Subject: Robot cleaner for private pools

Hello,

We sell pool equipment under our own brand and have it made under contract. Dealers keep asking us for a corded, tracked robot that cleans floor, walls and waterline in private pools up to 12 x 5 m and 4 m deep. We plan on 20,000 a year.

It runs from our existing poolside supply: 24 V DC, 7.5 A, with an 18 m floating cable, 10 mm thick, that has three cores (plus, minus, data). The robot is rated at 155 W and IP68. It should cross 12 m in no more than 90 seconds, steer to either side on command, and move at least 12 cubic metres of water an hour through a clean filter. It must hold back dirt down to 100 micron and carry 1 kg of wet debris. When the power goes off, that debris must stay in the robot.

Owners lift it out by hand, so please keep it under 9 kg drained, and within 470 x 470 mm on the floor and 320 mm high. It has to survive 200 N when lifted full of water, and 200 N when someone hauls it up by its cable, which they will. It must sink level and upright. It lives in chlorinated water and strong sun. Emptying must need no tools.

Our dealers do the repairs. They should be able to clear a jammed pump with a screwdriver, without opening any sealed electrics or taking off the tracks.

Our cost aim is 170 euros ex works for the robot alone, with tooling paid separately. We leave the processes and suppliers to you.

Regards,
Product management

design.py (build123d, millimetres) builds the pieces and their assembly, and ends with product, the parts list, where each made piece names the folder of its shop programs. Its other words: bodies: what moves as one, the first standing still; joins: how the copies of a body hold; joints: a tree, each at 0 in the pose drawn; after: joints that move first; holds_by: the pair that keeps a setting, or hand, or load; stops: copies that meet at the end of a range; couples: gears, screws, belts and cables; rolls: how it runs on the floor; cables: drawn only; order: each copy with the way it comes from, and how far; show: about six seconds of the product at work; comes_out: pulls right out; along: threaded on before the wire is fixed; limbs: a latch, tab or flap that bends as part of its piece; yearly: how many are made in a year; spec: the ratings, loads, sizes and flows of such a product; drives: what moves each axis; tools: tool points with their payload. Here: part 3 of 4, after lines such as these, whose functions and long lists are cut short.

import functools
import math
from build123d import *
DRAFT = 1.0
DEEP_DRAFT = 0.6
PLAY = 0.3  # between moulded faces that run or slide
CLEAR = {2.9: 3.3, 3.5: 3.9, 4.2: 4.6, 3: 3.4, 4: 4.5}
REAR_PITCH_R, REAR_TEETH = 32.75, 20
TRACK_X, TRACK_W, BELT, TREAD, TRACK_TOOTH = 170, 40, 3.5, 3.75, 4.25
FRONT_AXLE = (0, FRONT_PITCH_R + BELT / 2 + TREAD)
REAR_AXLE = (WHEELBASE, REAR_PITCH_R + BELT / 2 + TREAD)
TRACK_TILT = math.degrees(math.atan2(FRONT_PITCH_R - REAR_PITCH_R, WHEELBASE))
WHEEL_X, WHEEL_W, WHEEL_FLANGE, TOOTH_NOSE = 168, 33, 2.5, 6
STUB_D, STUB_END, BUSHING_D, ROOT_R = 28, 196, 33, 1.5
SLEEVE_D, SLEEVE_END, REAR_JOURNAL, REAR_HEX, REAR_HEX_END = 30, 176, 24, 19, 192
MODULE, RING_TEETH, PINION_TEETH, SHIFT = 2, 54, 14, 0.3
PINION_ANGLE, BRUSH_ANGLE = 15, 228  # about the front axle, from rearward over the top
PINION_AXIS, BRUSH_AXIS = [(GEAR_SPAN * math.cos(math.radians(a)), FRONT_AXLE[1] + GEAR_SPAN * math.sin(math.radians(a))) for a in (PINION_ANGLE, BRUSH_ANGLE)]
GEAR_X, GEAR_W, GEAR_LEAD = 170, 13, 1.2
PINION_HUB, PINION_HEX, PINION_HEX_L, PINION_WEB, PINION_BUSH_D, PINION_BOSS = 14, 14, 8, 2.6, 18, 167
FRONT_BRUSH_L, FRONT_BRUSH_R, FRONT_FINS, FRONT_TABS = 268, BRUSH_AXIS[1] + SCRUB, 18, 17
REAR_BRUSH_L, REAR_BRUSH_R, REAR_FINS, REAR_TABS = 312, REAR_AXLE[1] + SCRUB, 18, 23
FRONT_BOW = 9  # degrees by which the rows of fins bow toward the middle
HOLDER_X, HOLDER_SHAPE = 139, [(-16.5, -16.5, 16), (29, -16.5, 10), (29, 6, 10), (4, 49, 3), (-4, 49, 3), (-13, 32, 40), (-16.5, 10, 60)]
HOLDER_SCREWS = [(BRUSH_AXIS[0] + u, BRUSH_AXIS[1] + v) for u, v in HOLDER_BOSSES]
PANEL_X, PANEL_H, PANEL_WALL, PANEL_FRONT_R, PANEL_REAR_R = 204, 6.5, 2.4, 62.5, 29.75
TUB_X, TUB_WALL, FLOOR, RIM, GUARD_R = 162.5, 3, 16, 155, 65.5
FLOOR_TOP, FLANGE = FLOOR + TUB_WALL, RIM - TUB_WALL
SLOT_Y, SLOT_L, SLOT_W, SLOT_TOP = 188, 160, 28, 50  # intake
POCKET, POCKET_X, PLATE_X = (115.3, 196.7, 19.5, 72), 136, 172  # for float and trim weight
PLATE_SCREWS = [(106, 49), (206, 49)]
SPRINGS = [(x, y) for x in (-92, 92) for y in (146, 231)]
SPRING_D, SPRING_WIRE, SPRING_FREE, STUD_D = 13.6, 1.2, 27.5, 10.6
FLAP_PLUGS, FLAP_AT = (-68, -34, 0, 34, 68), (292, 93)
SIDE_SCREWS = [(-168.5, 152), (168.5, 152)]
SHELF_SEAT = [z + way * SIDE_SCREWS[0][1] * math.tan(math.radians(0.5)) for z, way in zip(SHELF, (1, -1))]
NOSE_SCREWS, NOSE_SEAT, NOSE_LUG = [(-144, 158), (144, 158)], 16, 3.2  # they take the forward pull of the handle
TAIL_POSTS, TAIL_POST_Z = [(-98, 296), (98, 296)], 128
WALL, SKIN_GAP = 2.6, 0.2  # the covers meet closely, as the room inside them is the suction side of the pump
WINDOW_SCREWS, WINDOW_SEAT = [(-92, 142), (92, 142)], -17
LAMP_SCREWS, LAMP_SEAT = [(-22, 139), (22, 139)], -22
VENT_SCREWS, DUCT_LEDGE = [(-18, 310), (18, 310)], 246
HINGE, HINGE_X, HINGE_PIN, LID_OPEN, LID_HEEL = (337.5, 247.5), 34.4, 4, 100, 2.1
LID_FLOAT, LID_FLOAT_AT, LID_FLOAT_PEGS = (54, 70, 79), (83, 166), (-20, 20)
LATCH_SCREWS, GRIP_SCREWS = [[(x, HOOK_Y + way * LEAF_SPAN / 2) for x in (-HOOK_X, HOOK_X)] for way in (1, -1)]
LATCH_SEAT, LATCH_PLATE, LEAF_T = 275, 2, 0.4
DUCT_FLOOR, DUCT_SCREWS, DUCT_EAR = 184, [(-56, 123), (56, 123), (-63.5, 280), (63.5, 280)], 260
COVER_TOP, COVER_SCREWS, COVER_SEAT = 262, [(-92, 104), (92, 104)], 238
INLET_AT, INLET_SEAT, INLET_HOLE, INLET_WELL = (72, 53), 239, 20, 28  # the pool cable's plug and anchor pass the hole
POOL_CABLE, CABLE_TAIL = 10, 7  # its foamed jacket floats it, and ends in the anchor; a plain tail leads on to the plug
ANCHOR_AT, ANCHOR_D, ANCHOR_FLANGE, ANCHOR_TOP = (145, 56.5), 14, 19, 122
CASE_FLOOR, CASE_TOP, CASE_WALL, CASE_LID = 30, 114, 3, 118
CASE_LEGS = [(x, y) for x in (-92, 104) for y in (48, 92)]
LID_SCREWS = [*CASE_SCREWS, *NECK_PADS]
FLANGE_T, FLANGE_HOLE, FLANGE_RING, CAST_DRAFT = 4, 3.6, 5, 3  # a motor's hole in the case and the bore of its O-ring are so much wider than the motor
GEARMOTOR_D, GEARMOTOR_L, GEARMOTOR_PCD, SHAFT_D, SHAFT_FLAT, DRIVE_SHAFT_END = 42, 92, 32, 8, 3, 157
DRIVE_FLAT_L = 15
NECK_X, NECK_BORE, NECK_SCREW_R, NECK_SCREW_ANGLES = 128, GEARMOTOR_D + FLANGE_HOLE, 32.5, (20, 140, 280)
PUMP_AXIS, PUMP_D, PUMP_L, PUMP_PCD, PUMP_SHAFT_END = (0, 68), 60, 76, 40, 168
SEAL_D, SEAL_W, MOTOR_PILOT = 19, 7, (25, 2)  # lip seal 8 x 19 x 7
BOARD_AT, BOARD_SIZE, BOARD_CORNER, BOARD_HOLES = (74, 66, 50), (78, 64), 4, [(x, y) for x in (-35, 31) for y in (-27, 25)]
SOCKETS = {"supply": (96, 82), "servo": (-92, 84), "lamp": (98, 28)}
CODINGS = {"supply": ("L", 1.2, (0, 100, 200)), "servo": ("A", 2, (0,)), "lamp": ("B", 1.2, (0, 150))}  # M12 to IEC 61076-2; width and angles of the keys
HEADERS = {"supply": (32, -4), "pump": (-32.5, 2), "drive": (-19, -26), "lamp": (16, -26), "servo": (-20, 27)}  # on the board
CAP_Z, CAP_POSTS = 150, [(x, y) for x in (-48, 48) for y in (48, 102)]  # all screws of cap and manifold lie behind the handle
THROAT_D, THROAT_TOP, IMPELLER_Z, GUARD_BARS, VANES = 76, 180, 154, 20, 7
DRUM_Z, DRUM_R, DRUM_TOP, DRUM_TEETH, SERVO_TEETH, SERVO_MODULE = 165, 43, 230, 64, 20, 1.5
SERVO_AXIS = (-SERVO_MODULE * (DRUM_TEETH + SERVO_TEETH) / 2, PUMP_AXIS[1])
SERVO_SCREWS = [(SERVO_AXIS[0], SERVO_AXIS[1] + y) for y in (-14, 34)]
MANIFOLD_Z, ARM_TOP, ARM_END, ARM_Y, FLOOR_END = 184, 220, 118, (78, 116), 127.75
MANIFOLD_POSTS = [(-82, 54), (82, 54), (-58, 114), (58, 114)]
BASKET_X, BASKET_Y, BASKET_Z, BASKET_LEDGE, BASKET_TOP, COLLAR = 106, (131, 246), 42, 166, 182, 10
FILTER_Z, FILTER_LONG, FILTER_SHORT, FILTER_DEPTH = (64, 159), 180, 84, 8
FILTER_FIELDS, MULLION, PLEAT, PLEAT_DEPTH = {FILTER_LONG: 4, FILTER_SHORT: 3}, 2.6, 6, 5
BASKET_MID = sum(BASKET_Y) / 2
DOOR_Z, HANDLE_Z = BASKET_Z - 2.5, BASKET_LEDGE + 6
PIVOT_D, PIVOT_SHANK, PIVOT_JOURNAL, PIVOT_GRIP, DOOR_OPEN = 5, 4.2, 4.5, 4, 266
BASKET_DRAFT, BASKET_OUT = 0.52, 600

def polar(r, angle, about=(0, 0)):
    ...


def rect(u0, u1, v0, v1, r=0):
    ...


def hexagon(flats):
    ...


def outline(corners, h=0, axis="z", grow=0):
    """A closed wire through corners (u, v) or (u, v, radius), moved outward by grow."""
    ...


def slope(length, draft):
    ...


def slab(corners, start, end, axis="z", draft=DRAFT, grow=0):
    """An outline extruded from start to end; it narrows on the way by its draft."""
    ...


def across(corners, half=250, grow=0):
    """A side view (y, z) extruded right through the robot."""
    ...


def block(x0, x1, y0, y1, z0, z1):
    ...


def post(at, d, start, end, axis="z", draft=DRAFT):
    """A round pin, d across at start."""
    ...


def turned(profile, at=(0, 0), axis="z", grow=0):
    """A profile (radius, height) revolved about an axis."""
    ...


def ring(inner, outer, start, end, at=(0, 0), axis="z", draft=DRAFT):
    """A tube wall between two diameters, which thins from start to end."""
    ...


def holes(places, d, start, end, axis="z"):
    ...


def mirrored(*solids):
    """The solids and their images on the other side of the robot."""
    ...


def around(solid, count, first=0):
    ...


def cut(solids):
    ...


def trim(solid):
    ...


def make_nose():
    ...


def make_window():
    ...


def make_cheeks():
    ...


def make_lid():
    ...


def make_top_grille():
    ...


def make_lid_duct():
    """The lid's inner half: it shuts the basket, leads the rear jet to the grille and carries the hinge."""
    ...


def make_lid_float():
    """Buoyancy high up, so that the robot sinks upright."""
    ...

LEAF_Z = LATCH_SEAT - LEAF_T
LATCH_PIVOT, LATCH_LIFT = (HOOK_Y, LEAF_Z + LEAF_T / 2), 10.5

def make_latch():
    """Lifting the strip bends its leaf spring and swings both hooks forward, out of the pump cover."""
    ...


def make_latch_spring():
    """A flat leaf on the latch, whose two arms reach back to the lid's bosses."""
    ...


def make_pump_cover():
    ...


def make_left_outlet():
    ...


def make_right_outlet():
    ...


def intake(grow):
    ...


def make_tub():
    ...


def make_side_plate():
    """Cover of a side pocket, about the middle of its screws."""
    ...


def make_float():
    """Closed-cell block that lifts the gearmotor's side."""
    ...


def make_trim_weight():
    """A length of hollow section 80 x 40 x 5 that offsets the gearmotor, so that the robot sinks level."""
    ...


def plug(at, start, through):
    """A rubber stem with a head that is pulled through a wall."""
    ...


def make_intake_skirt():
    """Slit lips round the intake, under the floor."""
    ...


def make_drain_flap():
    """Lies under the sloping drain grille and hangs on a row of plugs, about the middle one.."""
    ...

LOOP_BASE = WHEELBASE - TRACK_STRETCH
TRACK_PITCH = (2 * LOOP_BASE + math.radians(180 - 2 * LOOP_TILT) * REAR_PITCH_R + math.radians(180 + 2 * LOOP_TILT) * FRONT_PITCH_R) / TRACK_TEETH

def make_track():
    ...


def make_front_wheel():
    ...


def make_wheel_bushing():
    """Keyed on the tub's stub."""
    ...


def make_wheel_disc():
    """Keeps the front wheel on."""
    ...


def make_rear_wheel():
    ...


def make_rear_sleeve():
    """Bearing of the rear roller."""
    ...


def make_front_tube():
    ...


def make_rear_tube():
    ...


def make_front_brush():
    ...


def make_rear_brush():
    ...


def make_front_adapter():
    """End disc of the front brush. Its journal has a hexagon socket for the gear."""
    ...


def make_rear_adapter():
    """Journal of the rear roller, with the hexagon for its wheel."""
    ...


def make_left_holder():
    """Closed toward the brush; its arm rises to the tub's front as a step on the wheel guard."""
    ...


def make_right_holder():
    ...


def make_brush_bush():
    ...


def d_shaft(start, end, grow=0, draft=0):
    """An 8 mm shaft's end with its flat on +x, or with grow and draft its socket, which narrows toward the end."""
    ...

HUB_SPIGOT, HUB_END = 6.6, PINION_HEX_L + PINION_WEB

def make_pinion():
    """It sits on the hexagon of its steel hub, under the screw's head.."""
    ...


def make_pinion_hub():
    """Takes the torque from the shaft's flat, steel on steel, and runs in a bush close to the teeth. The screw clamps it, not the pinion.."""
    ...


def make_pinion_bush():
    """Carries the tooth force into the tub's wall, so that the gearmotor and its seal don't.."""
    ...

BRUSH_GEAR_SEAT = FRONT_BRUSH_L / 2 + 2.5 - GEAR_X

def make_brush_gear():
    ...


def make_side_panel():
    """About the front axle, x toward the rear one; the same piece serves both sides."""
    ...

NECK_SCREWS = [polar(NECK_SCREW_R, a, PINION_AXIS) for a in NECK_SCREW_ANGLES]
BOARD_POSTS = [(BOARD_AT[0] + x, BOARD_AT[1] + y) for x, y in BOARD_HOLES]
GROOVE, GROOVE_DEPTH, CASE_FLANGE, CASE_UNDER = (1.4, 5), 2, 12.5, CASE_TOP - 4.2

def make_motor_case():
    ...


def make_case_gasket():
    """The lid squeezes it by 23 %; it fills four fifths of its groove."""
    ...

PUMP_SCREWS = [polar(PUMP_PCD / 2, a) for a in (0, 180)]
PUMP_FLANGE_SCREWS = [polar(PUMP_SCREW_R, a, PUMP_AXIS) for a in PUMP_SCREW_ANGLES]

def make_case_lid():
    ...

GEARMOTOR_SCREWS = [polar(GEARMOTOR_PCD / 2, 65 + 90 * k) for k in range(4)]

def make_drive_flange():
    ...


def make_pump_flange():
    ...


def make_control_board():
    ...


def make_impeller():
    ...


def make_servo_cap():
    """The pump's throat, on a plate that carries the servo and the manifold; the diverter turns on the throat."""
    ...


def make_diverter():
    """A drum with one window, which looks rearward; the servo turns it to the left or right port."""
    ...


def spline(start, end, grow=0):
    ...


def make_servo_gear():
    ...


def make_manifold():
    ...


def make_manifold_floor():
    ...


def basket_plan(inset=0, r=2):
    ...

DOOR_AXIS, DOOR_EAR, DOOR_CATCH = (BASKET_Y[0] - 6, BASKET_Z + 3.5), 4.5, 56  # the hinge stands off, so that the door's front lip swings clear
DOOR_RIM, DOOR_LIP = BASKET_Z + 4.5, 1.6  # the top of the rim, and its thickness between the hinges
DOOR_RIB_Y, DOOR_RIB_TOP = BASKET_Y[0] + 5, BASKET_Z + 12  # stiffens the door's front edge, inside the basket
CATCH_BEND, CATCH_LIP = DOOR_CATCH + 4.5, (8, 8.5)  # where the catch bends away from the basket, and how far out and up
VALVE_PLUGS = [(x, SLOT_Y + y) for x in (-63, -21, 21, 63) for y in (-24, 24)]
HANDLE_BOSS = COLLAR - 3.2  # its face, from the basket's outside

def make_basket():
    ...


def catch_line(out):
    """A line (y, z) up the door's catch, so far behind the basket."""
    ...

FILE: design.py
def make_basket_door():
    """Hinged in front. Its rim overlaps all four walls, and keeps the basket shut as the door bows. A finger behind the lip of its catch draws that off the basket's barb."""
    front, rear = BASKET_Y
    y, z = DOOR_AXIS
    side_view = [(rear + 4, DOOR_Z), (y - DOOR_EAR - 0.2, DOOR_Z), (y - DOOR_EAR, z + DOOR_EAR, 4.4), (y + 6, z + DOOR_EAR, 4), (y + 16, DOOR_RIM), (rear + 4, DOOR_RIM)]
    tray = rect(-BASKET_X - 2.8, BASKET_X + 2.8, y - 9, rear + 2.8, 1)
    lip_x, lip_y = BASKET_X - PIVOT_GRIP - PLAY, front - PLAY - DOOR_LIP
    with BuildPart() as door:
        add(slab(tray, DOOR_Z, z + DOOR_EAR + 1))
        trim(across(side_view))
        cut([slab(rect(-BASKET_X - PLAY, BASKET_X + PLAY, 0, rear + PLAY), BASKET_Z, 60, draft=-DRAFT), block(-BASKET_X - PLAY, BASKET_X + PLAY, 0, front + 0.4, 30, 60)])
        add([slab(rect(-lip_x, lip_x, lip_y, end), DOOR_Z, top) for end, top in ((front - PLAY, DOOR_RIM), (front + 1, BASKET_Z))])
        add(slab(rect(-lip_x, lip_x, DOOR_RIB_Y, DOOR_RIB_Y + DOOR_LIP), BASKET_Z, DOOR_RIB_TOP, draft=DEEP_DRAFT))
        catch = across([*catch_line(0.4), *catch_line(1.9)[::-1]]).intersect(slab(rect(-9, 9, rear + 0.4, 300), DOOR_RIM - 1, 80, draft=DEEP_DRAFT))
        add([slab(intake(5), BASKET_Z - 1, 58), *catch])
        add([ring(14.8, 18, DOOR_Z + 1, DOOR_Z - 2.5, at, draft=0) for at in SPRINGS[1::2]])  # cups of the rear springs
        add(mirrored(slab(rect(BASKET_X - 12, BASKET_X - 2, rear - 2.5, rear), DOOR_Z + 1, DOOR_Z - 8)))  # feet; they stop the open door on the basket's front
        cut([slab(intake(2.6), DOOR_Z - 1, 59), *holes(VALVE_PLUGS, 4, DOOR_Z - 1, BASKET_Z + 1), block(-5.4, 5.4, rear, rear + 3, DOOR_CATCH - 5, DOOR_CATCH + 0.1), *holes([DOOR_AXIS], PIVOT_D + PLAY, -120, 120, "x")[0].cut(block(-BASKET_X, BASKET_X, 0, 300, 0, 99)).solids()])
    return door.part


def make_basket_handle():
    """Folded onto the basket's ledge, about its pivot."""
    half = (BASKET_Y[1] - BASKET_Y[0]) / 2 - HANDLE_BOSS + PLAY
    with BuildPart() as handle:
        add(slab([(-6, -half - 4), (BASKET_X - 1.6, -half - 4, 8), (BASKET_X - 1.6, half + 4, 8), (-6, half + 4)], 0, 6))
        cut(slab([(-9, -half), (BASKET_X - 5.6, -half, 4), (BASKET_X - 5.6, half, 4), (-9, half)], 0, 6.1, draft=-DRAFT))
        mirror(about=Plane.XY)
        trim(slab([(-5.8, -6, 5.7), (120, -6), (120, 6), (-5.8, 6, 5.7)], -70, 70, "y", 0))
        cut(holes([(0, 0)], PIVOT_D + PLAY, -70, 70, "y"))
    return handle.part


def make_pivot():
    """Its slit shank snaps through the basket's wall; the door or the handle turns on its shoulder."""
    r, shank, barb = PIVOT_D / 2, PIVOT_SHANK / 2, -PIVOT_JOURNAL - PIVOT_GRIP - 0.1
    with BuildPart() as pivot:
        add(turned([(0, barb - 1.6), (shank - 0.3, barb - 1.6), (r + 0.1, barb - 0.3), (r + 0.1, barb), (shank, barb), (shank, -PIVOT_JOURNAL), (r, -PIVOT_JOURNAL), (r, 0), (4.2, 0), (4.2, 1), (3.6, 1.5), (0, 1.5)]))
        cut([block(-0.65, 0.65, -5, 5, -0.8, barb - 2), *around(block(-5, 5, 1.7, 5, barb - 2, barb + 0.01), 2)])
    return pivot.part


def filter_fields(width):
    """Where each field of a panel begins and ends, between its bars."""
    step = (width - MULLION) / FILTER_FIELDS[width]
    return [(MULLION - width / 2 + step * k, step * (k + 1) - width / 2) for k in range(FILTER_FIELDS[width])]


def pleats(width, skin=0.25):
    """Zigzag lines (x, z) a skin over and under the middle of the filter cloth, which runs flat through the bars."""
    middle, land = -FILTER_DEPTH / 2, 1.2
    line = [((MULLION - width) / 2, middle)]
    for start, end in filter_fields(width):
        long = end - start - 2 * land
        count = 2 * round(long / PLEAT)
        line += [(start + land, middle), *((start + land + long * (k + 0.5) / count, middle + PLEAT_DEPTH * (k % 2 - 0.5)) for k in range(count)), (end - land, middle)]
    line.append(((width - MULLION) / 2, middle))
    return [(x, z + skin * 2) for x, z in line], [(x, z - skin * 2) for x, z in line]


FILTER_H = FILTER_Z[1] - FILTER_Z[0]


def filter_cloth(width):
    over, under = pleats(width)
    with BuildPart() as cloth:
        add(slab([*over, *under[::-1]], 1.3 - FILTER_H / 2, FILTER_H / 2 - 1.3, "y", 0))
    return cloth.part


def make_long_cloth():
    return filter_cloth(FILTER_LONG)


def make_short_cloth():
    return filter_cloth(FILTER_SHORT)


PANEL_BARBS, BARB_CATCH = (-24, 24), 3.1


def filter_panel(width):
    """A frame moulded over the pleated cloth. Its flange lies on the basket's inner face, z = 0, where the flow presses it home."""
    w, h = width / 2, FILTER_H / 2
    body = rect(-w + 0.15, w - 0.15, -h + 0.15, h - 0.15, 1)
    barb = [(w - 1.8, 1), (w - 0.2, 1), (w - 0.2, BARB_CATCH), (w + 0.65, BARB_CATCH), (w + 0.65, BARB_CATCH + 0.4), (w - 0.6, BARB_CATCH + 2), (w - 1.8, BARB_CATCH + 2)]
    notch = [(w - 0.2, BARB_CATCH), (w + 4, BARB_CATCH), (w + 4, -FILTER_DEPTH - 1), (w - 0.45, -FILTER_DEPTH - 1)]
    with BuildPart() as panel:
        add([*(slab(body, 0, end, draft=DEEP_DRAFT) for end in (-FILTER_DEPTH, 2.2)), slab(rect(-w - 3, w + 3, -h - 3, h + 3, 2), -1.5, 0, draft=0)])
        cells = [rect(*field, *sorted((way * MULLION / 2, way * (h - MULLION)))) for field in filter_fields(width) for way in (1, -1)]
        cut([slab(cell, -4, end, draft=-DEEP_DRAFT) for cell in cells for end in (3, -FILTER_DEPTH - 1)])
        add(mirrored(*(slab(barb, y - 4, y + 4, "y", 0) for y in PANEL_BARBS)))
        cut(mirrored(*(slab(notch, y - 4.5, y + 4.5, "y", 0) for y in PANEL_BARBS)))
        cut(filter_cloth(width))
    return panel.part


def make_long_panel():
    return filter_panel(FILTER_LONG)


def make_short_panel():
    return filter_panel(FILTER_SHORT)


NET_FOOT, NET_WALL, BASKET_GATE = 42.5, 2.8, 40


def net_cone(inset, top=BASKET_TOP + 2, foot=NET_FOOT):
    return slab(basket_plan(COLLAR + 2.7, 6), top, foot, draft=DEEP_DRAFT, grow=-inset - slope(BASKET_TOP + 2 - top, DEEP_DRAFT))


def make_net():
    with BuildPart() as net:
        add(net_cone(NET_WALL - 0.5, BASKET_TOP - 5, NET_FOOT + 4))
        cut(net_cone(NET_WALL, BASKET_TOP, NET_FOOT))
    return net.part


def make_net_frame():
    """The coarse basket that nests in the fine one."""
    tiers = [(NET_FOOT + 10, 111), (116, BASKET_TOP - 12)]
    with BuildPart() as frame:
        add([net_cone(0), slab(basket_plan(COLLAR, 4), BASKET_TOP, BASKET_TOP + 2, draft=0)])
        cut(net_cone(NET_WALL, BASKET_TOP + 3, NET_FOOT - 1))
        cut([block(x + 2, x + 39, 0, 300, *tier) for x in (-82, -41, 0, 41) for tier in tiers])
        cut([block(-150, 150, BASKET_MID + y + 2, BASKET_MID + y + 33, *tier) for y in (-35, 0) for tier in tiers])
        cut(block(BASKET_GATE - 2, BASKET_GATE + 2, 0, BASKET_Y[0] + COLLAR + 2.5, BASKET_TOP - 1, BASKET_TOP + 0.4))  # clears the basket's gate mark
        cut(make_net())
    return frame.part


VALVE_Z, VALVE_T = (BASKET_Z, 58, 92), 1.3


def valve_form(grow):
    foot, neck, lip = VALVE_Z
    sections = [outline(intake(5 - slope(z - BASKET_Z + 1, DRAFT)), z, grow=grow) for z in (foot - (not grow), neck)]
    ridge = rect(-SLOT_L / 2 - 3, SLOT_L / 2 + 3, SLOT_Y - 0.8, SLOT_Y + 0.8, 0.6)
    return Solid.make_loft([*sections, outline(ridge, lip - (not grow) * VALVE_T, grow=grow)], ruled=True)


def make_inlet_valve():
    """A soft sleeve whose lips part while the pump sucks; eight plugs tie its foot to the door.

    It is drawn as moulded, shut; a knife then slits its ridge along the middle, over the length of the intake.
    """
    with BuildPart() as valve:
        add([valve_form(VALVE_T), slab(rect(-70, 70, SLOT_Y - 28, SLOT_Y + 28, 4), BASKET_Z, BASKET_Z + 1.5, draft=0)])
        add([plug(at, -BASKET_Z, BASKET_Z - DOOR_Z).mirror(Plane.XY) for at in VALVE_PLUGS])
        cut(valve_form(0))
    return valve.part


def make_basket_spring():
    """Four of them press the basket against the lid with 66 N; the pump draws it down with 56 N at most. In 304 wire, not 316."""
    with BuildPart() as spring:
        add(ring(SPRING_D - 2 * SPRING_WIRE, SPRING_D, 0, DOOR_Z - FLOOR_TOP, draft=0))
    return spring.part


# Bought parts


def pan_screw(d, length, head, high, point):
    """Its origin lies under the head; point: the length of its tip, and the tip's diameter."""
    with BuildPart() as screw:
        add(turned([(0, -length), (point[1] / 2, -length), (d / 2, point[0] - length), (d / 2, 0), (head / 2, 0), (head / 2, high * 0.55), (head * 0.32, high), (0, high)]))
        cut(around(block(-head * 0.27, head * 0.27, -d * 0.1, d * 0.1, high * 0.45, high + 1), 4)[:2])
    return screw.part


def tapping(d, length):
    return pan_screw(d, length, d * 1.9, d * 0.83, (d * 0.8, d * 0.2))


def machine_screw(d, length):
    return pan_screw(d, length, *{3: (5.6, 2.4), 4: (8, 3.1)}[d], (d * 0.12, d * 0.78))


def washer(bore, outside, thick):
    with BuildPart() as disc:
        Cylinder(outside / 2, thick, align=(Align.CENTER, Align.CENTER, Align.MIN))
        Hole(bore / 2)
    return disc.part


def o_ring(bore, cord):
    with BuildPart() as seal:
        Torus((bore + cord) / 2, cord / 2)
    return seal.part


def make_hinge_pin():
    """Its knurl bites into the outermost ear; drawn plain at the knurl's mean diameter."""
    r, half = HINGE_PIN / 2, HINGE_X - 0.9
    with BuildPart() as pin:
        add(turned([(0, -half), (r - 0.4, -half), (r, 0.4 - half), (r, half - 4.2), (r + 0.07, half - 3.9), (r + 0.07, half), (0, half)]))
    return pin.part


def motor_pilot():
    d, high = MOTOR_PILOT
    return [(d / 2, 0), (d / 2, high), (0, high)]


def make_gearmotor():
    r = GEARMOTOR_D / 2
    with BuildPart() as motor:
        add(turned([(0, -GEARMOTOR_L), (14, -GEARMOTOR_L), (14, 8 - GEARMOTOR_L), (r - 1.5, 8 - GEARMOTOR_L, 1.5), (r - 1.5, -34), (r, -34), (r, 0), *motor_pilot()]))
        cut([*holes(GEARMOTOR_SCREWS, 3, 0, -8), *holes([(0, 0)], SHAFT_D + 0.1, 3, -20)])
    return motor.part


def motor_shaft(inside, end, flat):
    with BuildPart() as shaft:
        add([post((0, 0), SHAFT_D, inside, end - flat, draft=0), d_shaft(end - flat, end)])
        chamfer(shaft.faces().sort_by(Axis.Z)[-1].edges(), 0.4)
        cut(holes([(0, 0)], 4, end + 1, end - 11))
    return shaft.part


def make_gearmotor_shaft():
    return motor_shaft(-19.9, DRIVE_SHAFT_END - NECK_X, DRIVE_FLAT_L)


def make_pump_motor():
    r = PUMP_D / 2
    with BuildPart() as motor:
        add(turned([(0, -PUMP_L), (12, -PUMP_L), (13, 4 - PUMP_L), (r, 4 - PUMP_L, 3), (r, 0, 2), *motor_pilot()]))
        cut([*holes(PUMP_SCREWS, 4, 0, -9), *holes([(0, 0)], SHAFT_D + 0.1, 3, 6 - PUMP_L)])
    return motor.part


def make_pump_shaft():
    return motor_shaft(6.1 - PUMP_L, PUMP_SHAFT_END - CASE_LID, PUMP_SHAFT_END - IMPELLER_Z)


def make_servo():
    with BuildPart() as servo:
        add([slab(rect(-10, 10, -10, 30, 1.5), -27, 10, draft=0), slab(rect(-9, 9, -17.5, 37.5, 1), 0, 2.5, draft=0)])
        cut([*holes([(0, y - SERVO_AXIS[1]) for _, y in SERVO_SCREWS], CLEAR[2.9], -1, 3), *holes([(0, 0)], 6.1, 11, 2)])
    return servo.part


def make_servo_shaft():
    with BuildPart() as shaft:
        add([post((0, 0), 6, 2.1, 10.4, draft=0), spline(10.4, 15)])
        cut(holes([(0, 0)], 3, 16, 7))
    return shaft.part

def coding(use, play=0):
    """The keys that let only its own plug into a socket."""
    _, wide, angles = CODINGS[use]
    return [block(3.2 - play, 4.5, -wide / 2 - play, wide / 2 + play, 3, 10 + 2 * play).rotate(Axis.Z, a) for a in angles]


def make_socket(use):
    """Sealed M12 panel socket; the panel's outer face is z = 0."""
    with BuildPart() as socket:
        add([post((0, 0), 12, -11.5, 11, draft=0), slab(hexagon(17), 0, 3, draft=0)])
        cut([post((0, 0), 8.2, 12, 4, draft=0), ring(12, 15.7, 0, 1.15, draft=0)])
        add(coding(use))
    return socket.part


def make_socket_nut():
    with BuildPart() as nut:
        with BuildSketch():
            RegularPolygon(9, 6, major_radius=False)
            Circle(6, mode=Mode.SUBTRACT)
        extrude(amount=6)
    return nut.part


def make_plug(use):
    with BuildPart() as body:
        add(turned([(6, 4), (7.6, 4), (7.6, 15), (6.4, 15), (6.4, 26), (4.2, 34), (0, 34), (0, 4), (4, 4), (4, 11), (6, 11)]))
        cut(coding(use, 0.1))
    return body.part


ANCHOR_ENDS = (-14, 24)


def make_cable_anchor():
    """Moulded onto the pool cable. Its flange, under z = 0, takes the pull; its bead keeps it in the collar."""
    r, thin, stem, flange, bead = POOL_CABLE / 2, CABLE_TAIL / 2, ANCHOR_D / 2, ANCHOR_FLANGE / 2, ANCHOR_TOP - CASE_UNDER + 0.1
    tail, tip = ANCHOR_ENDS
    with BuildPart() as anchor:
        add(turned([(thin, tail), (thin + 1, tail), (stem, -5), (flange, -5), (flange, 0), (stem, 0), (stem, bead), (stem + 0.7, bead), (stem + 0.7, bead + 1), (r + 1, tip), (r, tip), (r, 0), (thin, 0)]))
    return anchor.part


GROMMET_TOP = 11


def make_cable_grommet():
    """Slit, so that it opens round the cable; its flange lies on z = 0."""
    r, neck = POOL_CABLE / 2, INLET_HOLE / 2
    with BuildPart() as grommet:
        add(turned([(r + 3, -WALL - 3), (neck - 0.8, -WALL - 3), (neck + 0.8, -WALL - 0.8), (neck + 0.8, -WALL), (neck, -WALL), (neck, 0), (neck + 3, 0), (neck + 3, 2), (r + 3, 3.5), (r + 1.2, GROMMET_TOP), (r, GROMMET_TOP), (r, 2)]))
    return grommet.part


def make_lamp():
    with BuildPart() as lamp:
        add([slab(rect(-26, 26, -6, 6, 3), 0, 2.5, draft=0), slab(rect(-16, 16, -5, 5, 3), -4, 6, draft=0)])
        cut(holes([(x, 0) for x, _ in LAMP_SCREWS], CLEAR[2.9], -1, 3))
    return lamp.part


# Places

SIDES = (1, -1)  # left, right
UP, DOWN, LEFT, RIGHT, AHEAD, BACK = [0, 0, 1], [0, 0, -1], [1, 0, 0], [-1, 0, 0], [0, -1, 0], [0, 1, 0]
PINION_TURN, BRUSH_TURN = [-a * (RING_TEETH - PINION_TEETH) / PINION_TEETH for a in (PINION_ANGLE, BRUSH_ANGLE)]
REAR_TURN = 270 + math.degrees(-LOOP_BASE % TRACK_PITCH / REAR_PITCH_R)
POCKET_AT = (sum(POCKET[:2]) / 2, PLATE_SCREWS[0][1])
FLANGE_SCREWS = [(PINION_AXIS[0] + u, PINION_AXIS[1] - v) for u, v in GEARMOTOR_SCREWS]


def outward(side, x, at, turn=0):
    """On the axle at (y, z): z points away from the robot's middle, x rearward and then by turn over the top."""
    return Plane((side * x, *at), x_dir=(0, *polar(1, turn)), z_dir=(side, 0, 0)).location


def upright(at, z):
    return Pos(*at, z)


def hanging(at, z):
    return Pos(*at, z) * Rot(180, 0, 0)


def facing(way, at, y):
    """At (x, z), with z rearward (way 1) or forward (way -1)."""
    return Plane((at[0], y, at[1]), x_dir=(1, 0, 0), z_dir=(0, way, 0)).location


def filter_window(x, y, out):
    """On the inner face of the basket's wall at (x, y), which leans by its draft."""
    z = sum(FILTER_Z) / 2
    normal = Vector(*out[:2], slope(1, BASKET_DRAFT))
    return Plane(Vector(x, y, z) - Vector(out) * (2 + slope(z - BASKET_Z + 8, BASKET_DRAFT)), x_dir=(-out[1], out[0], 0), z_dir=normal).location


if __name__ == "__main__":
    small, screw, long_screw, stout, long_stout = [tapping(*size) for size in ((2.9, 9.5), (3.5, 13), (3.5, 16), (4.2, 13), (4.2, 16))]
    m3, short_m3, m4, hub_m4 = [machine_screw(*size) for size in ((3, 10), (3, 8), (4, 12), (4, 30))]
    m3_seal, m4_seal, socket_ring = washer(3.6, 7.5, 1), washer(4.5, 7, 1), o_ring(12, 1.5)
    lip_seal = washer(SHAFT_D - 0.4, SEAL_D + 0.3, SEAL_W)  # free sizes of its lips and its rubber rim
    track, side_panel, side_plate, lid_float = make_track(), make_side_panel(), make_side_plate(), make_lid_float()
    front_wheel, bushing, disc, rear_wheel, sleeve = make_front_wheel(), make_wheel_bushing(), make_wheel_disc(), make_rear_wheel(), make_rear_sleeve()
    front_adapter, rear_adapter, bush = make_front_adapter(), make_rear_adapter(), make_brush_bush()
    long_panel, short_panel, long_cloth, short_cloth = make_long_panel(), make_short_panel(), make_long_cloth(), make_short_cloth()
    nut, pivot, spring = make_socket_nut(), make_pivot(), make_basket_spring()
    long_windows = [filter_window(0, y, out) for y, out in zip(BASKET_Y, (AHEAD, BACK))]
    short_windows = [filter_window(out[0] * BASKET_X, BASKET_MID, out) for out in (LEFT, RIGHT)]
    assembly = Compound(children=[
        Location() * make_tub(),  # Tub-1
        Location() * make_nose(),  # Nose-1
        Location() * make_window(),  # Window-1
        Location() * make_cheeks(),  # Cheeks-1
        Location() * make_left_outlet(),  # Left outlet-1
        Location() * make_right_outlet(),  # Right outlet-1
        Location() * make_pump_cover(),  # Pump cover-1
        facing(1, (0, LAMP_SCREWS[0][1]), LAMP_SEAT) * make_lamp(),  # Status lamp-1
        *[facing(1, at, LAMP_SEAT + 2.5) * small for at in LAMP_SCREWS],  # Lamp screw
        *[facing(1, at, WINDOW_SEAT + 2.4) * small for at in WINDOW_SCREWS],  # Window screw
        *[facing(1, at, NOSE_SEAT + NOSE_LUG) * long_stout for at in NOSE_SCREWS],  # Nose screw
        *[hanging(at, SHELF_SEAT[0]) * long_screw for at in SIDE_SCREWS],  # Side screw
        *[upright(at, TAIL_POST_Z + 3) * long_stout for at in TAIL_POSTS],  # Tail screw
        *[upright(at, COVER_SEAT + WALL) * screw for at in COVER_SCREWS],  # Cover screw
        Pos(0, 0, FLOOR) * make_intake_skirt(),  # Intake skirt-1
        Pos(0, *FLAP_AT) * make_drain_flap(),  # Drain flap-1
        *[upright(at, FLOOR_TOP) * spring for at in SPRINGS],  # Basket spring
        outward(1, PLATE_X + 1, POCKET_AT) * make_trim_weight(),  # Trim weight-1
        outward(-1, PLATE_X + 1, POCKET_AT) * make_float(),  # Float-1
        *[outward(side, PLATE_X + 1, POCKET_AT) * side_plate for side in SIDES],  # Side plate
        *[outward(side, PLATE_X + 3.4, at) * screw for side in SIDES for at in PLATE_SCREWS],  # Plate screw
        *[Pos(side * (TRACK_X + TRACK_W / 2), 0, 0) * outward(1, 0, (0, 0)) * track for side in SIDES],  # Track
        *[outward(side, PANEL_X, FRONT_AXLE, -TRACK_TILT) * side_panel for side in SIDES],  # Side panel
        *[outward(side, TUB_X, FRONT_AXLE) * bushing for side in SIDES],  # Wheel bushing
        *[outward(side, WHEEL_X, FRONT_AXLE) * front_wheel for side in SIDES],  # Front wheel
        *[outward(side, STUB_END, FRONT_AXLE) * disc for side in SIDES],  # Wheel disc
        *[outward(side, STUB_END + 2.5, FRONT_AXLE) * long_stout for side in SIDES],  # Disc screw
        *[outward(side, SLEEVE_END, REAR_AXLE) * sleeve for side in SIDES],  # Rear sleeve
        outward(1, 0, REAR_AXLE, REAR_TURN) * make_rear_tube(),  # Rear tube-1
        outward(1, 0, REAR_AXLE) * make_rear_brush(),  # Rear brush-1
        *[outward(side, REAR_BRUSH_L / 2, REAR_AXLE, REAR_TURN) * rear_adapter for side in SIDES],  # Rear adapter
        *[outward(side, WHEEL_X, REAR_AXLE, REAR_TURN) * rear_wheel for side in SIDES],  # Rear wheel
        *[outward(side, REAR_HEX_END + 3, REAR_AXLE) * long_stout for side in SIDES],  # Rear wheel screw
        outward(1, 0, BRUSH_AXIS, BRUSH_TURN) * make_front_tube(),  # Front tube-1
        outward(1, 0, BRUSH_AXIS, -FRONT_BOW / 2) * make_front_brush(),  # Front brush-1
        *[outward(side, FRONT_BRUSH_L / 2, BRUSH_AXIS, BRUSH_TURN) * front_adapter for side in SIDES],  # Front adapter
        outward(1, HOLDER_X, BRUSH_AXIS) * make_left_holder(),  # Left holder-1
        outward(-1, HOLDER_X, BRUSH_AXIS) * make_right_holder(),  # Right holder-1
        *[outward(side, HOLDER_X, BRUSH_AXIS) * bush for side in SIDES],  # Brush bush
        *[outward(side, TUB_X, at) * screw for side in SIDES for at in HOLDER_SCREWS],  # Holder screw
        outward(-1, GEAR_X, BRUSH_AXIS, BRUSH_TURN) * make_brush_gear(),  # Brush gear-1
        outward(-1, GEAR_X + BRUSH_GEAR_SEAT + 3, BRUSH_AXIS) * screw,  # Brush gear screw-1
        Location() * make_motor_case(),  # Motor case-1
        *[hanging(at, FLOOR) * stout for at in CASE_LEGS],  # Leg screw
        Pos(0, 0, CASE_TOP - GROOVE_DEPTH) * make_case_gasket(),  # Case gasket-1
        Location() * make_case_lid(),  # Case lid-1
        *[upright(at, CASE_LID) * screw for at in LID_SCREWS],  # Case screw
        Pos(*BOARD_AT) * make_control_board(),  # Control board-1
        *[upright(at, BOARD_AT[2] + 1.6) * small for at in BOARD_POSTS],  # Board screw
        upright(SOCKETS["supply"], CASE_LID) * make_socket("supply"),  # Supply socket-1
        upright(SOCKETS["servo"], CASE_LID) * make_socket("servo"),  # Servo socket-1
        upright(SOCKETS["lamp"], CASE_LID) * make_socket("lamp"),  # Lamp socket-1
        *[upright(at, CASE_LID + 0.6) * socket_ring for at in SOCKETS.values()],  # Socket O-ring
        *[upright(at, CASE_TOP - 6) * nut for at in SOCKETS.values()],  # Socket nut
        upright(SOCKETS["supply"], CASE_LID) * make_plug("supply"),  # Supply plug-1
        upright(SOCKETS["servo"], CASE_LID) * make_plug("servo"),  # Servo plug-1
        upright(SOCKETS["lamp"], CASE_LID) * make_plug("lamp"),  # Lamp plug-1
        upright(ANCHOR_AT, CASE_UNDER) * make_cable_anchor(),  # Cable anchor-1
        upright(INLET_AT, INLET_SEAT) * make_cable_grommet(),  # Cable grommet-1
        outward(-1, NECK_X, PINION_AXIS) * make_drive_flange(),  # Drive flange-1
        outward(-1, NECK_X + 0.6, PINION_AXIS) * o_ring(GEARMOTOR_D + FLANGE_RING, 1.5),  # Flange O-ring-1
        *[outward(-1, NECK_X + FLANGE_T, at) * screw for at in NECK_SCREWS],  # Flange screw
        outward(-1, NECK_X, PINION_AXIS) * make_gearmotor(),  # Gearmotor-1
        outward(-1, NECK_X, PINION_AXIS, PINION_TURN) * make_gearmotor_shaft(),  # Gearmotor shaft-1
        *[outward(-1, NECK_X + FLANGE_T, at) * m3_seal for at in FLANGE_SCREWS],  # Gearmotor screw seal
        *[outward(-1, NECK_X + FLANGE_T + 1, at) * m3 for at in FLANGE_SCREWS],  # Gearmotor screw
        outward(-1, NECK_X + FLANGE_T, PINION_AXIS) * lip_seal,  # Shaft seal-1
        outward(-1, PINION_BOSS, PINION_AXIS) * make_pinion_bush(),  # Pinion bush-1
        outward(-1, GEAR_X, PINION_AXIS, PINION_TURN) * make_pinion_hub(),  # Pinion hub-1
        outward(-1, GEAR_X, PINION_AXIS, PINION_TURN) * make_pinion(),  # Pinion-1
        outward(-1, GEAR_X + HUB_END, PINION_AXIS) * hub_m4,  # Pinion screw-1
        upright(PUMP_AXIS, CASE_LID) * make_pump_flange(),  # Pump flange-1
        upright(PUMP_AXIS, CASE_LID + 0.6) * o_ring(PUMP_D + FLANGE_RING, 1.5),  # Pump O-ring-1
        *[upright(at, CASE_LID + FLANGE_T) * screw for at in PUMP_FLANGE_SCREWS],  # Pump flange screw
        upright(PUMP_AXIS, CASE_LID) * make_pump_motor(),  # Pump motor-1
        upright(PUMP_AXIS, CASE_LID) * make_pump_shaft(),  # Pump shaft-1
        *[upright(PUMP_AXIS, CASE_LID + FLANGE_T) * Pos(at) * m4_seal for at in PUMP_SCREWS],  # Pump screw seal
        *[upright(PUMP_AXIS, CASE_LID + FLANGE_T + 1) * Pos(at) * m4 for at in PUMP_SCREWS],  # Pump screw
        upright(PUMP_AXIS, CASE_LID + FLANGE_T) * lip_seal,  # Shaft seal-2
        upright(PUMP_AXIS, IMPELLER_Z) * make_impeller(),  # Impeller-1
        upright(PUMP_AXIS, PUMP_SHAFT_END + 3) * m4,  # Impeller screw-1
        Location() * make_servo_cap(),  # Servo cap-1
        *[upright(at, CAP_Z + 3) * screw for at in CAP_POSTS],  # Cap screw
        upright(SERVO_AXIS, CAP_Z + 3) * make_servo(),  # Servo-1
        upright(SERVO_AXIS, CAP_Z + 3) * Rot(0, 0, 180 / SERVO_TEETH) * make_servo_shaft(),  # Servo output-1
        *[upright(at, CAP_Z + 5.5) * small for at in SERVO_SCREWS],  # Servo screw
        upright(SERVO_AXIS, DRUM_Z) * Rot(0, 0, 180 / SERVO_TEETH) * make_servo_gear(),  # Servo gear-1
        upright(SERVO_AXIS, DRUM_Z + 5) * short_m3,  # Servo gear screw-1
        upright(PUMP_AXIS, 0) * make_diverter(),  # Diverter-1
        Location() * make_manifold_floor(),  # Manifold floor-1
        Location() * make_manifold(),  # Manifold-1
        *[upright(at, MANIFOLD_Z + 3) * long_screw for at in MANIFOLD_POSTS],  # Manifold screw
        Location() * make_basket(),  # Basket-1
        *[window * long_panel for window in long_windows],  # Long panel
        *[window * long_cloth for window in long_windows],  # Long cloth
        *[window * short_panel for window in short_windows],  # Short panel
        *[window * short_cloth for window in short_windows],  # Short cloth
        Location() * make_net_frame(),  # Net frame-1
        Location() * make_net(),  # Net-1
        Location() * make_basket_door(),  # Basket door-1
        Location() * make_inlet_valve(),  # Inlet valve-1
        *[outward(side, BASKET_X + PIVOT_JOURNAL, DOOR_AXIS, 90) * pivot for side in SIDES],  # Door pivot
        Pos(0, BASKET_MID, HANDLE_Z) * make_basket_handle(),  # Basket handle-1
        *[facing(way, (0, HANDLE_Z), y - way * (HANDLE_BOSS - PIVOT_JOURNAL)) * pivot for way, y in zip((-1, 1), BASKET_Y)],  # Handle pivot
        Location() * make_lid(),  # Lid-1
        Location() * make_top_grille(),  # Top grille-1
        Location() * make_lid_duct(),  # Lid duct-1
        *[upright((side * LID_FLOAT_AT[0], LID_FLOAT_AT[1]), DUCT_FLOOR + 2.5) * lid_float for side in SIDES],  # Lid float
        Location() * make_latch(),  # Latch-1
        Pos(0, 0, LEAF_Z) * make_latch_spring(),  # Latch spring-1
        *[upright(at, LATCH_SEAT) * small for at in GRIP_SCREWS],  # Grip screw
        *[hanging(at, DUCT_LEDGE - 2.5) * screw for at in VENT_SCREWS],  # Grille screw
        *[hanging(at, DUCT_EAR - 2.5) * screw for at in DUCT_SCREWS],  # Duct screw
        *[hanging(at, LEAF_Z) * small for at in LATCH_SCREWS],  # Latch screw
        outward(1, 0, HINGE) * make_hinge_pin(),  # Hinge pin-1
    ])


def copies(name, count):
    return [f"{name}-{k + 1}" for k in range(count)]


def made(name, material, finish):
    return name, {"folder": name.lower().replace(" ", "_"), "material": material, "finish": finish}


def put(way, travel, *names):
    return {"put": list(names), "from": way, "travel": travel}


def led(name, *path):
    """A step with several straight moves, from its place outward."""
    return {"put": [name], "path": list(path)}


def both_ends(travel, *names):
    """Steps that bring each piece in from the left and its second copy from the right."""
    return [put(way, travel, f"{name}-{k}") for name in names for k, way in ((1, LEFT), (2, RIGHT))]


def group(name, first, *steps):
    return {"group": name, "steps": [{"put": [first]}, *steps]}


def hinge(name, at, axis, on="chassis", **more):
    return {"name": name, "type": "hinge", "on": on, "moves": name, "at": list(at), "axis": axis, **more}


def tapped(d, pitch, places, start, end, male=False):
    return [{"male": male, "d": d, "pitch": pitch, "from": [*at, start], "to": [*at, end]} for at in places]


def cable(d, colour, *points):
    return {"d": d, "finish": f"{colour} rubber", "through": [["chassis", list(at), way] for at, way in points]}


def header(name, dx=0, dy=0, rise=0):
    """Where a lead enters its plug on the board."""
    return BOARD_AT[0] + HEADERS[name][0] + dx, BOARD_AT[1] + HEADERS[name][1] + dy, BOARD_AT[2] + 9 + rise


GREY, BLUE, DARK, BLACK, WHITE, RUBBER = "#858b8e plastic", "#82c8ff plastic", "#38383a plastic", "#1c1c1e plastic", "#ecece6 plastic", "#737170 plastic"
ACETAL = "acetal (POM)"
GEARMOTOR = "DC gear motor 42 mm, 24 V 20 W, 49:1, 110 rpm, with Hall sensor"
PUMP_MOTOR = "DC motor 60 mm, 24 V 115 W, 2800 rpm, with thermal cut-out, ball bearings, stainless shaft"
SERVO = "sealed standard servo IP68, 5 V 1.5 A, 1.2 N m, 600 degrees"
POLES = {"supply": "4 poles, 16 A", "servo": "3 poles, 4 A", "lamp": "3 poles, 4 A"}
SOCKET_THREADS = [*tapped(12, 1, [(0, 0)], 0, -11.5, True), *tapped(12, 1, [(0, 0)], 3, 11, True)]
SCREWS = {
    "TAPPING 2.9x9.5": ["Lamp", "Window", "Board", "Servo", "Latch", "Grip"],
    "TAPPING 3.5x13": ["Cover", "Plate", "Holder", "Brush gear", "Case", "Flange", "Pump flange", "Cap", "Grille", "Duct"],
    "TAPPING 3.5x16": ["Side", "Manifold"],
    "TAPPING 4.2x13": ["Leg"],
    "TAPPING 4.2x16": ["Nose", "Tail", "Disc", "Rear wheel"],
    "ISO7045 M3x8": ["Servo gear"],
    "ISO7045 M3x10": ["Gearmotor"],
    "ISO7045 M4x12": ["Pump", "Impeller"],
    "ISO7045 M4x30": ["Pinion"],
}
PLUG_TOP, SOCKET_FOOT = CASE_LID + 34, CASE_LID - 11.5
FILTER = [*copies("Long panel", 2), *copies("Short panel", 2)]
CLOTHS = [*copies("Long cloth", 2), *copies("Short cloth", 2)]
HOLDERS = ["Left holder-1", "Right holder-1"]
PIVOTS = [*copies("Door pivot", 2), *copies("Handle pivot", 2)]

product = {
    "name": "Robotic pool cleaner",
    "yearly": 20000,
    "pieces": {
        # The window is smoked, and the lamp shines through it; the tracks are of a polyether TPU, which bears water
        **dict([
            made("Tub", "ASA", DARK), made("Nose", "ASA", GREY), made("Window", "PC", BLACK), made("Cheeks", "ASA", BLUE),
            made("Left outlet", "ASA", DARK), made("Right outlet", "ASA", DARK), made("Pump cover", "ASA", GREY),
            made("Lid", "ASA", BLUE), made("Top grille", "ASA", DARK), made("Lid duct", "PP-GF30", DARK), made("Lid float", "foam", WHITE), made("Latch", ACETAL, DARK),
            made("Latch spring", "stainless spring steel 301", "stainless steel"),
            made("Intake skirt", "rubber EPDM", RUBBER), made("Drain flap", "rubber EPDM", RUBBER), made("Basket spring", "stainless steel 304", "stainless steel"),
            made("Float", "foam", WHITE), made("Trim weight", "stainless steel 316", "stainless steel"), made("Side plate", "ASA", DARK), made("Side panel", "ASA", BLUE), made("Track", "TPU", RUBBER),
            made("Wheel bushing", ACETAL, WHITE), made("Front wheel", "ASA", DARK), made("Wheel disc", ACETAL, WHITE),
            made("Rear sleeve", ACETAL, WHITE), made("Rear tube", "PVC", DARK), made("Rear brush", "TPE", RUBBER), made("Rear adapter", "ASA", DARK), made("Rear wheel", "ASA", DARK),
            made("Front tube", "PVC", DARK), made("Front brush", "TPE", RUBBER), made("Front adapter", "ASA", DARK), made("Brush bush", ACETAL, WHITE),
            made("Left holder", "ASA", DARK), made("Right holder", "ASA", DARK),
            made("Brush gear", ACETAL, WHITE), made("Pinion", ACETAL, WHITE), made("Pinion hub", "stainless steel 316", "stainless steel"), made("Pinion bush", ACETAL, WHITE),
            made("Motor case", "PP-GF30", BLACK), made("Case lid", "PP-GF30", BLACK), made("Case gasket", "rubber NBR", "black rubber"),
            made("Drive flange", "aluminium A380", "black paint"), made("Pump flange", "aluminium A380", "black paint"),
            made("Control board", "FR4", "#1f6b3a plastic"),
            made("Impeller", "PP-GF30", BLACK), made("Servo cap", "ASA", DARK), made("Servo gear", ACETAL, WHITE), made("Diverter", ACETAL, WHITE),
            made("Manifold floor", "ASA", DARK), made("Manifold", "ASA", DARK),
            made("Basket", "PP", GREY), made("Basket door", "PP", GREY), made("Basket handle", "PP-GF30", BLUE), made("Net frame", "PP", GREY),
            made("Long panel", "PP", WHITE), made("Short panel", "PP", WHITE), made("Inlet valve", "rubber EPDM", WHITE),
        ]),
        **{name: made("Pivot", ACETAL, WHITE)[1] for name in ("Door pivot", "Handle pivot")},
        # The machine screws have a locking patch, and the tapping screws are of the kind for plastics
        **{f"{use} screw": {"bought": size, "finish": "stainless steel", "material": "stainless steel 316"} for size, uses in SCREWS.items() for use in uses},
        "Gearmotor screw seal": {"bought": "bonded seal M3, 3.6 x 7.5 x 1, stainless with NBR lip", "finish": "stainless steel", "material": "stainless steel 316", "grams": 0.2},
        "Pump screw seal": {"bought": "bonded seal M4, 4.5 x 7 x 1, stainless with NBR lip", "finish": "stainless steel", "material": "stainless steel 316", "grams": 0.2},
        "Socket O-ring": {"bought": "ORING 12x1.5", "material": "rubber NBR"},
        "Socket nut": {"bought": "ISO4035 M12x1", "finish": "stainless steel", "material": "stainless steel 316"},
        "Hinge pin": {"bought": "knurled hinge pin 4 x 67", "finish": "stainless steel", "material": "stainless steel 316", "grams": 7},
        "Flange O-ring": {"bought": f"ORING {GEARMOTOR_D + FLANGE_RING}x1.5", "material": "rubber NBR"},
        "Pump O-ring": {"bought": f"ORING {PUMP_D + FLANGE_RING}x1.5", "material": "rubber NBR"},
        "Shaft seal": {"bought": "twin-lip shaft seal 8 x 19 x 7, rubber-covered (type TC), NBR, stainless spring", "finish": "black rubber", "material": "rubber NBR", "grams": 3},
        "Gearmotor": {"bought": GEARMOTOR, "finish": "zinc steel", "material": "steel", "grams": 560, "threads": tapped(3, 0.5, GEARMOTOR_SCREWS, 0, -8)},
        "Gearmotor shaft": {"bought": GEARMOTOR, "finish": "stainless steel", "material": "stainless steel 316", "grams": 20, "threads": tapped(4, 0.7, [(0, 0)], DRIVE_SHAFT_END - NECK_X, DRIVE_SHAFT_END - NECK_X - 11)},
        "Pump motor": {"bought": PUMP_MOTOR, "finish": "zinc steel", "material": "steel", "grams": 900, "threads": tapped(4, 0.7, PUMP_SCREWS, 0, -9)},
        "Pump shaft": {"bought": PUMP_MOTOR, "finish": "stainless steel", "material": "stainless steel 316", "grams": 50, "threads": tapped(4, 0.7, [(0, 0)], PUMP_SHAFT_END - CASE_LID, PUMP_SHAFT_END - CASE_LID - 11)},
        "Servo": {"bought": SERVO, "finish": BLACK, "material": "PA6", "grams": 62},
        "Servo output": {"bought": SERVO, "finish": "stainless steel", "material": "stainless steel 316", "grams": 3, "threads": tapped(3, 0.5, [(0, 0)], 15, 7)},
        **{f"{use.capitalize()} socket": {"bought": f"M12 panel socket IP68, {CODINGS[use][0]}-coded, {poles}", "finish": BLACK, "material": "PA6", "grams": 12, "threads": SOCKET_THREADS} for use, poles in POLES.items()},
        **{f"{use.capitalize()} plug": {"bought": f"M12 moulded cable plug IP68, {CODINGS[use][0]}-coded, {poles}", "finish": BLACK, "material": "TPU", "grams": 14, "threads": tapped(12, 1, [(0, 0)], 4, 11)} for use, poles in POLES.items()},
        "Cable anchor": {"bought": "strain relief with bend guard, moulded on the floating pool cable, 10 mm, 2 x 1.5 + 0.5 mm2", "finish": BLACK, "material": "TPU", "grams": 4},
        "Cable grommet": {"bought": "slit cable grommet with bend guard, 10 mm cable, 20 mm hole", "finish": "black rubber", "material": "rubber EPDM", "grams": 3},
        "Status lamp": {"bought": "potted RGB LED lamp IP68, 5 V 0.3 W", "finish": "clear", "material": "PC", "grams": 8},
        "Long cloth": {"bought": "pleated polyester filter cloth, 70 micron", "finish": WHITE, "material": "fabric", "grams": 7},
        "Short cloth": {"bought": "pleated polyester filter cloth, 70 micron", "finish": WHITE, "material": "fabric", "grams": 3},
        "Net": {"bought": "polyester mesh sleeve, 300 micron", "finish": WHITE, "material": "fabric", "grams": 8},
    },
    "bodies": {
        "chassis": ["Tub-1"],
        "right wheel": ["Front wheel-2"],
        "left wheel": ["Front wheel-1"],
        "pinion": ["Pinion-1", "Pinion hub-1", "Gearmotor shaft-1", "Pinion screw-1"],
        "front brush": ["Front tube-1", "Front brush-1", *copies("Front adapter", 2), "Brush gear-1", "Brush gear screw-1"],
        "rear roller": ["Rear tube-1", "Rear brush-1", *copies("Rear adapter", 2), *copies("Rear wheel", 2), *copies("Rear wheel screw", 2)],
        "impeller": ["Impeller-1", "Pump shaft-1", "Impeller screw-1"],
        "diverter": ["Diverter-1"],
        "servo gear": ["Servo gear-1", "Servo output-1", "Servo gear screw-1"],
        "lid": ["Lid-1", "Top grille-1", "Lid duct-1", "Latch-1", "Latch spring-1", *copies("Lid float", 2), *copies("Grille screw", 2), *copies("Duct screw", 4), *copies("Latch screw", 2), *copies("Grip screw", 2)],
        "basket": ["Basket-1", "Net frame-1", "Net-1", *FILTER, *CLOTHS, *PIVOTS],
        "basket door": ["Basket door-1", "Inlet valve-1"],
        "basket handle": ["Basket handle-1"],
    },
    "joins": [
        ["Left outlet-1", "Manifold-1", "snap"], ["Right outlet-1", "Manifold-1", "snap"], ["Intake skirt-1", "Tub-1", "snap"], ["Drain flap-1", "Tub-1", "snap"],
        *([panel, "Tub-1", "snap"] for panel in copies("Side panel", 2)),
        *([spring, "Intake skirt-1", "press"] for spring in copies("Basket spring", 4)),
        # Sleeves and bushes are only pushed home by hand; rear wheels, pinion and brush flanges shut them in
        *([sleeve, "Tub-1", "press"] for sleeve in (*copies("Rear sleeve", 2), "Pinion bush-1")),
        *([bush, holder, "press"] for bush, holder in zip(copies("Brush bush", 2), HOLDERS)),
        ["Front brush-1", "Front tube-1", "press"], ["Rear brush-1", "Rear tube-1", "press"],
        ["Cable anchor-1", "Motor case-1", "snap"], ["Cable grommet-1", "Pump cover-1", "snap"],
        ["Shaft seal-1", "Drive flange-1", "press"], ["Shaft seal-2", "Pump flange-1", "press"], ["Hinge pin-1", "Cheeks-1", "press"],
        *([lump, "Lid duct-1", "press"] for lump in copies("Lid float", 2)),
        *([panel, "Basket-1", "snap"] for panel in FILTER),
        *([panel, cloth, "overmould"] for panel, cloth in zip(FILTER, CLOTHS)),
        *([pivot, "Basket-1", "snap"] for pivot in PIVOTS),
        ["Net frame-1", "Net-1", "overmould"], ["Net frame-1", "Basket-1", "rests"], ["Inlet valve-1", "Basket door-1", "snap"],
    ],
    "joints": [
        hinge("right wheel", (-WHEEL_X - WHEEL_W / 2, *FRONT_AXLE), LEFT),
        hinge("left wheel", (WHEEL_X + WHEEL_W / 2, *FRONT_AXLE), LEFT),
        hinge("pinion", (-NECK_X, *PINION_AXIS), LEFT),
        hinge("front brush", (0, *BRUSH_AXIS), LEFT),
        hinge("rear roller", (0, *REAR_AXLE), LEFT),
        hinge("impeller", (*PUMP_AXIS, CASE_LID), DOWN),  # clockwise from above, it pumps upward
        hinge("diverter", (*PUMP_AXIS, DRUM_Z), UP, range=[-90, 90]),
        hinge("servo gear", (*SERVO_AXIS, DRUM_Z), UP),
        hinge("lid", (0, *HINGE), RIGHT, range=[0, LID_OPEN], after={"latch": LATCH_LIFT}, holds_by="hand"),
        {"name": "basket", "type": "slide", "on": "chassis", "moves": "basket", "at": [0, BASKET_MID, BASKET_Z], "axis": UP, "range": [0, BASKET_OUT], "comes_out": True, "after": {"lid": LID_OPEN}, "holds_by": "hand"},
        hinge("basket handle", (0, BASKET_MID, HANDLE_Z), AHEAD, "basket", range=[0, 180], after={"lid": LID_OPEN}, holds_by="hand"),
        hinge("basket door", (0, *DOOR_AXIS), RIGHT, "basket", range=[0, DOOR_OPEN], after={"lid": LID_OPEN, "basket": BASKET_OUT, "door catch": 9}, holds_by=["Basket door-1", "Basket-1"]),
    ],
    "stops": [{"joint": "lid", "at": LID_OPEN, "between": ["Lid duct-1", "Cheeks-1"]}],
    "limbs": [
        {"name": "latch", "of": "Latch spring-1", "box": [[-60, 70, -1], [60, LATCH_PIVOT[0], 2]], "at": [0, *LATCH_PIVOT], "axis": RIGHT, "range": [0, LATCH_LIFT], "with": ["Latch-1", *copies("Grip screw", 2)]},
        {"name": "door catch", "of": "Basket door-1", "box": [[-10, BASKET_Y[1], BASKET_Z + 5], [10, BASKET_Y[1] + CATCH_LIP[0] + 3, CATCH_BEND + CATCH_LIP[1] + 1]], "at": [0, BASKET_Y[1] + 1.15, BASKET_Z + 5], "axis": RIGHT, "range": [0, 9]},
    ],
    "couples": [
        {"follows": "pinion", "drive": "right wheel", "ratio": RING_TEETH / PINION_TEETH, "between": ["Pinion-1", "Front wheel-2"]},
        {"follows": "front brush", "drive": "right wheel", "ratio": RING_TEETH / PINION_TEETH, "between": ["Brush gear-1", "Front wheel-2"]},
        {"follows": "rear roller", "drive": "right wheel", "between": ["Rear wheel-2", "Front wheel-2"], "belt": "Track-2"},
        {"follows": "left wheel", "drive": "rear roller", "between": ["Front wheel-1", "Rear wheel-1"], "belt": "Track-1"},
        {"follows": "servo gear", "drive": "diverter", "ratio": -DRUM_TEETH / SERVO_TEETH, "between": ["Servo gear-1", "Diverter-1"]},
    ],
    "drives": [
        {"joint": "right wheel", "by": ["Gearmotor-1", "Gearmotor shaft-1"], "rated": 3.5, "peak": 7, "speed": 170},
        {"joint": "impeller", "by": ["Pump motor-1", "Pump shaft-1"], "rated": 0.3, "peak": 0.6, "speed": 16800},
        {"joint": "diverter", "by": ["Servo-1", "Servo output-1"], "rated": 1.2, "peak": 3.4, "speed": 90},
    ],
    "tools": [{"on": "Basket-1", "at": [0, BASKET_MID, 100], "payload_kg": 1}],

    "rolls": {"along": AHEAD, "wheels": [["right wheel", "Front wheel-2"], ["left wheel", "Front wheel-1"]], "driven_by": "right wheel"},  # it runs on the tracks round these wheels
    # 24 V, 7.5 A from the poolside supply, whose switch stops everything: pool cable (plus, minus, LIN data), supply plug and socket, J1, suppressor D1. It draws 6.4 A running.
    # 24 V, fuse F1 6.3 A: pump motor, 4.8 A, from transistor Q1 by two wires on J2. Comparator U8 holds its pulses to 9.5 A and the supply's share of them to 5 A; its cut-out is built in. R18 keeps it off until the processor runs.
    # 24 V, fuse F2 3 A: converter U1, and the gearmotor, 0.9 A and 2 A at its limit, from bridge U4 by a five-core lead on J3, with its Hall sensor.
    # 5 V, 3 A from converter U1: servo, 1.5 A, by J5, its socket and its lead; status lamp, 60 mA, by J4, its socket and its lead.
    # 3.3 V, 50 mA from regulator U2: processor U3, gyroscope U5 and the Hall sensor. Transceiver U7 passes the data between pool cable and processor.
    "cables": [
        cable(POOL_CABLE, "blue", ((*INLET_AT, INLET_SEAT + GROMMET_TOP), DOWN), ((*INLET_AT, INLET_SEAT - 2), DOWN), ((85, 48, 205), [1, -0.3, -1]), ((126, 48, 176), [1, 0.3, -1]), ((*ANCHOR_AT, CASE_UNDER + ANCHOR_ENDS[1]), DOWN)),
        cable(CABLE_TAIL, "blue", ((*ANCHOR_AT, CASE_UNDER + ANCHOR_ENDS[0]), DOWN), ((145, 79.5, 73), BACK), ((145, 102.5, 96), UP), ((145, 102.5, 148), UP), ((120.5, 92, 176), [-1, -0.42, 0]), ((*SOCKETS["supply"], PLUG_TOP), DOWN)),
        cable(4, "black", ((SERVO_AXIS[0], SERVO_AXIS[1] + 30, 131), BACK), ((-77.5, 113, 131), RIGHT), ((-92, 113, 145.5), UP), ((-92, 113, 152), UP), ((-92, 98.5, 166.5), AHEAD), ((*SOCKETS["servo"], PLUG_TOP), DOWN)),
        cable(4, "black", ((0, LAMP_SEAT + 6, LAMP_SCREWS[0][1]), BACK), ((18, 3, 141), [1, 0, 0.2]), ((62, 6, 158), [1, 0.3, 0.5]), ((86, 18, 168), [1, 0.9, 0]), ((*SOCKETS["lamp"], PLUG_TOP), DOWN)),
        # The leads from the case's lid lie in loops, so that they are plugged into the board while the lid is held beside the open case
        cable(4.5, "black", ((*SOCKETS["supply"], SOCKET_FOOT), DOWN), ((81, 82, 91.5), RIGHT), ((53, 54, 88), AHEAD), ((81, 26, 82), LEFT), ((106, 47, 74.5), BACK), (header("supply"), DOWN)),
        cable(3, "black", ((*SOCKETS["lamp"], SOCKET_FOOT), DOWN), ((108, 30, 96.5), [1, 0.4, 0]), ((116, 46, 96.5), BACK), ((98, 66, 96.5), RIGHT), ((82, 66, 96.5), RIGHT), ((68, 53, 95), AHEAD), ((79, 40, 90), [1, 0, -0.4]), (header("lamp", rise=16), DOWN), (header("lamp"), DOWN)),
        cable(3, "black", ((*SOCKETS["servo"], SOCKET_FOOT), DOWN), ((-92, 84, 60), DOWN), ((-80, 85, 48), LEFT), ((-68, 86, 60), UP), ((-52, 94, 86), [1, 0.4, 0]), ((-24, 100.5, 86), LEFT), ((24, 100.5, 82), LEFT), ((44, 97, 78), [1, -0.2, -0.3]), (header("servo"), DOWN)),
        cable(3.5, "black", ((GEARMOTOR_L - NECK_X, PINION_AXIS[0] - 9, PINION_AXIS[1]), LEFT), ((20, 29, 81), LEFT), ((44, 34, 76), [1, 0.4, -0.3]), (header("drive"), DOWN)),
        *(cable(2.2, colour, ((PUMP_D / 2 - 0.1, y, 81), LEFT), ((88, y, 81), LEFT), ((95, y, 74), DOWN), ((88, y, 67), RIGHT), ((49.5, y, 67), RIGHT), (header("pump", 0, y - PUMP_AXIS[1]), DOWN))
          for colour, y in (("red", PUMP_AXIS[1] + 2), ("black", PUMP_AXIS[1] - 2))),
    ],
    "order": [
        group("drive", "Drive flange-1", put(RIGHT, 20, "Shaft seal-1"), put(LEFT, 20, "Flange O-ring-1"), put(LEFT, 40, "Gearmotor-1", "Gearmotor shaft-1"),
              put(RIGHT, 30, *copies("Gearmotor screw seal", 4)), put(RIGHT, 30, *copies("Gearmotor screw", 4))),
        group("pump", "Pump flange-1", put(UP, 20, "Shaft seal-2"), put(DOWN, 20, "Pump O-ring-1"), put(DOWN, 70, "Pump motor-1", "Pump shaft-1"), put(UP, 60, *copies("Pump screw seal", 2)), put(UP, 60, *copies("Pump screw", 2))),
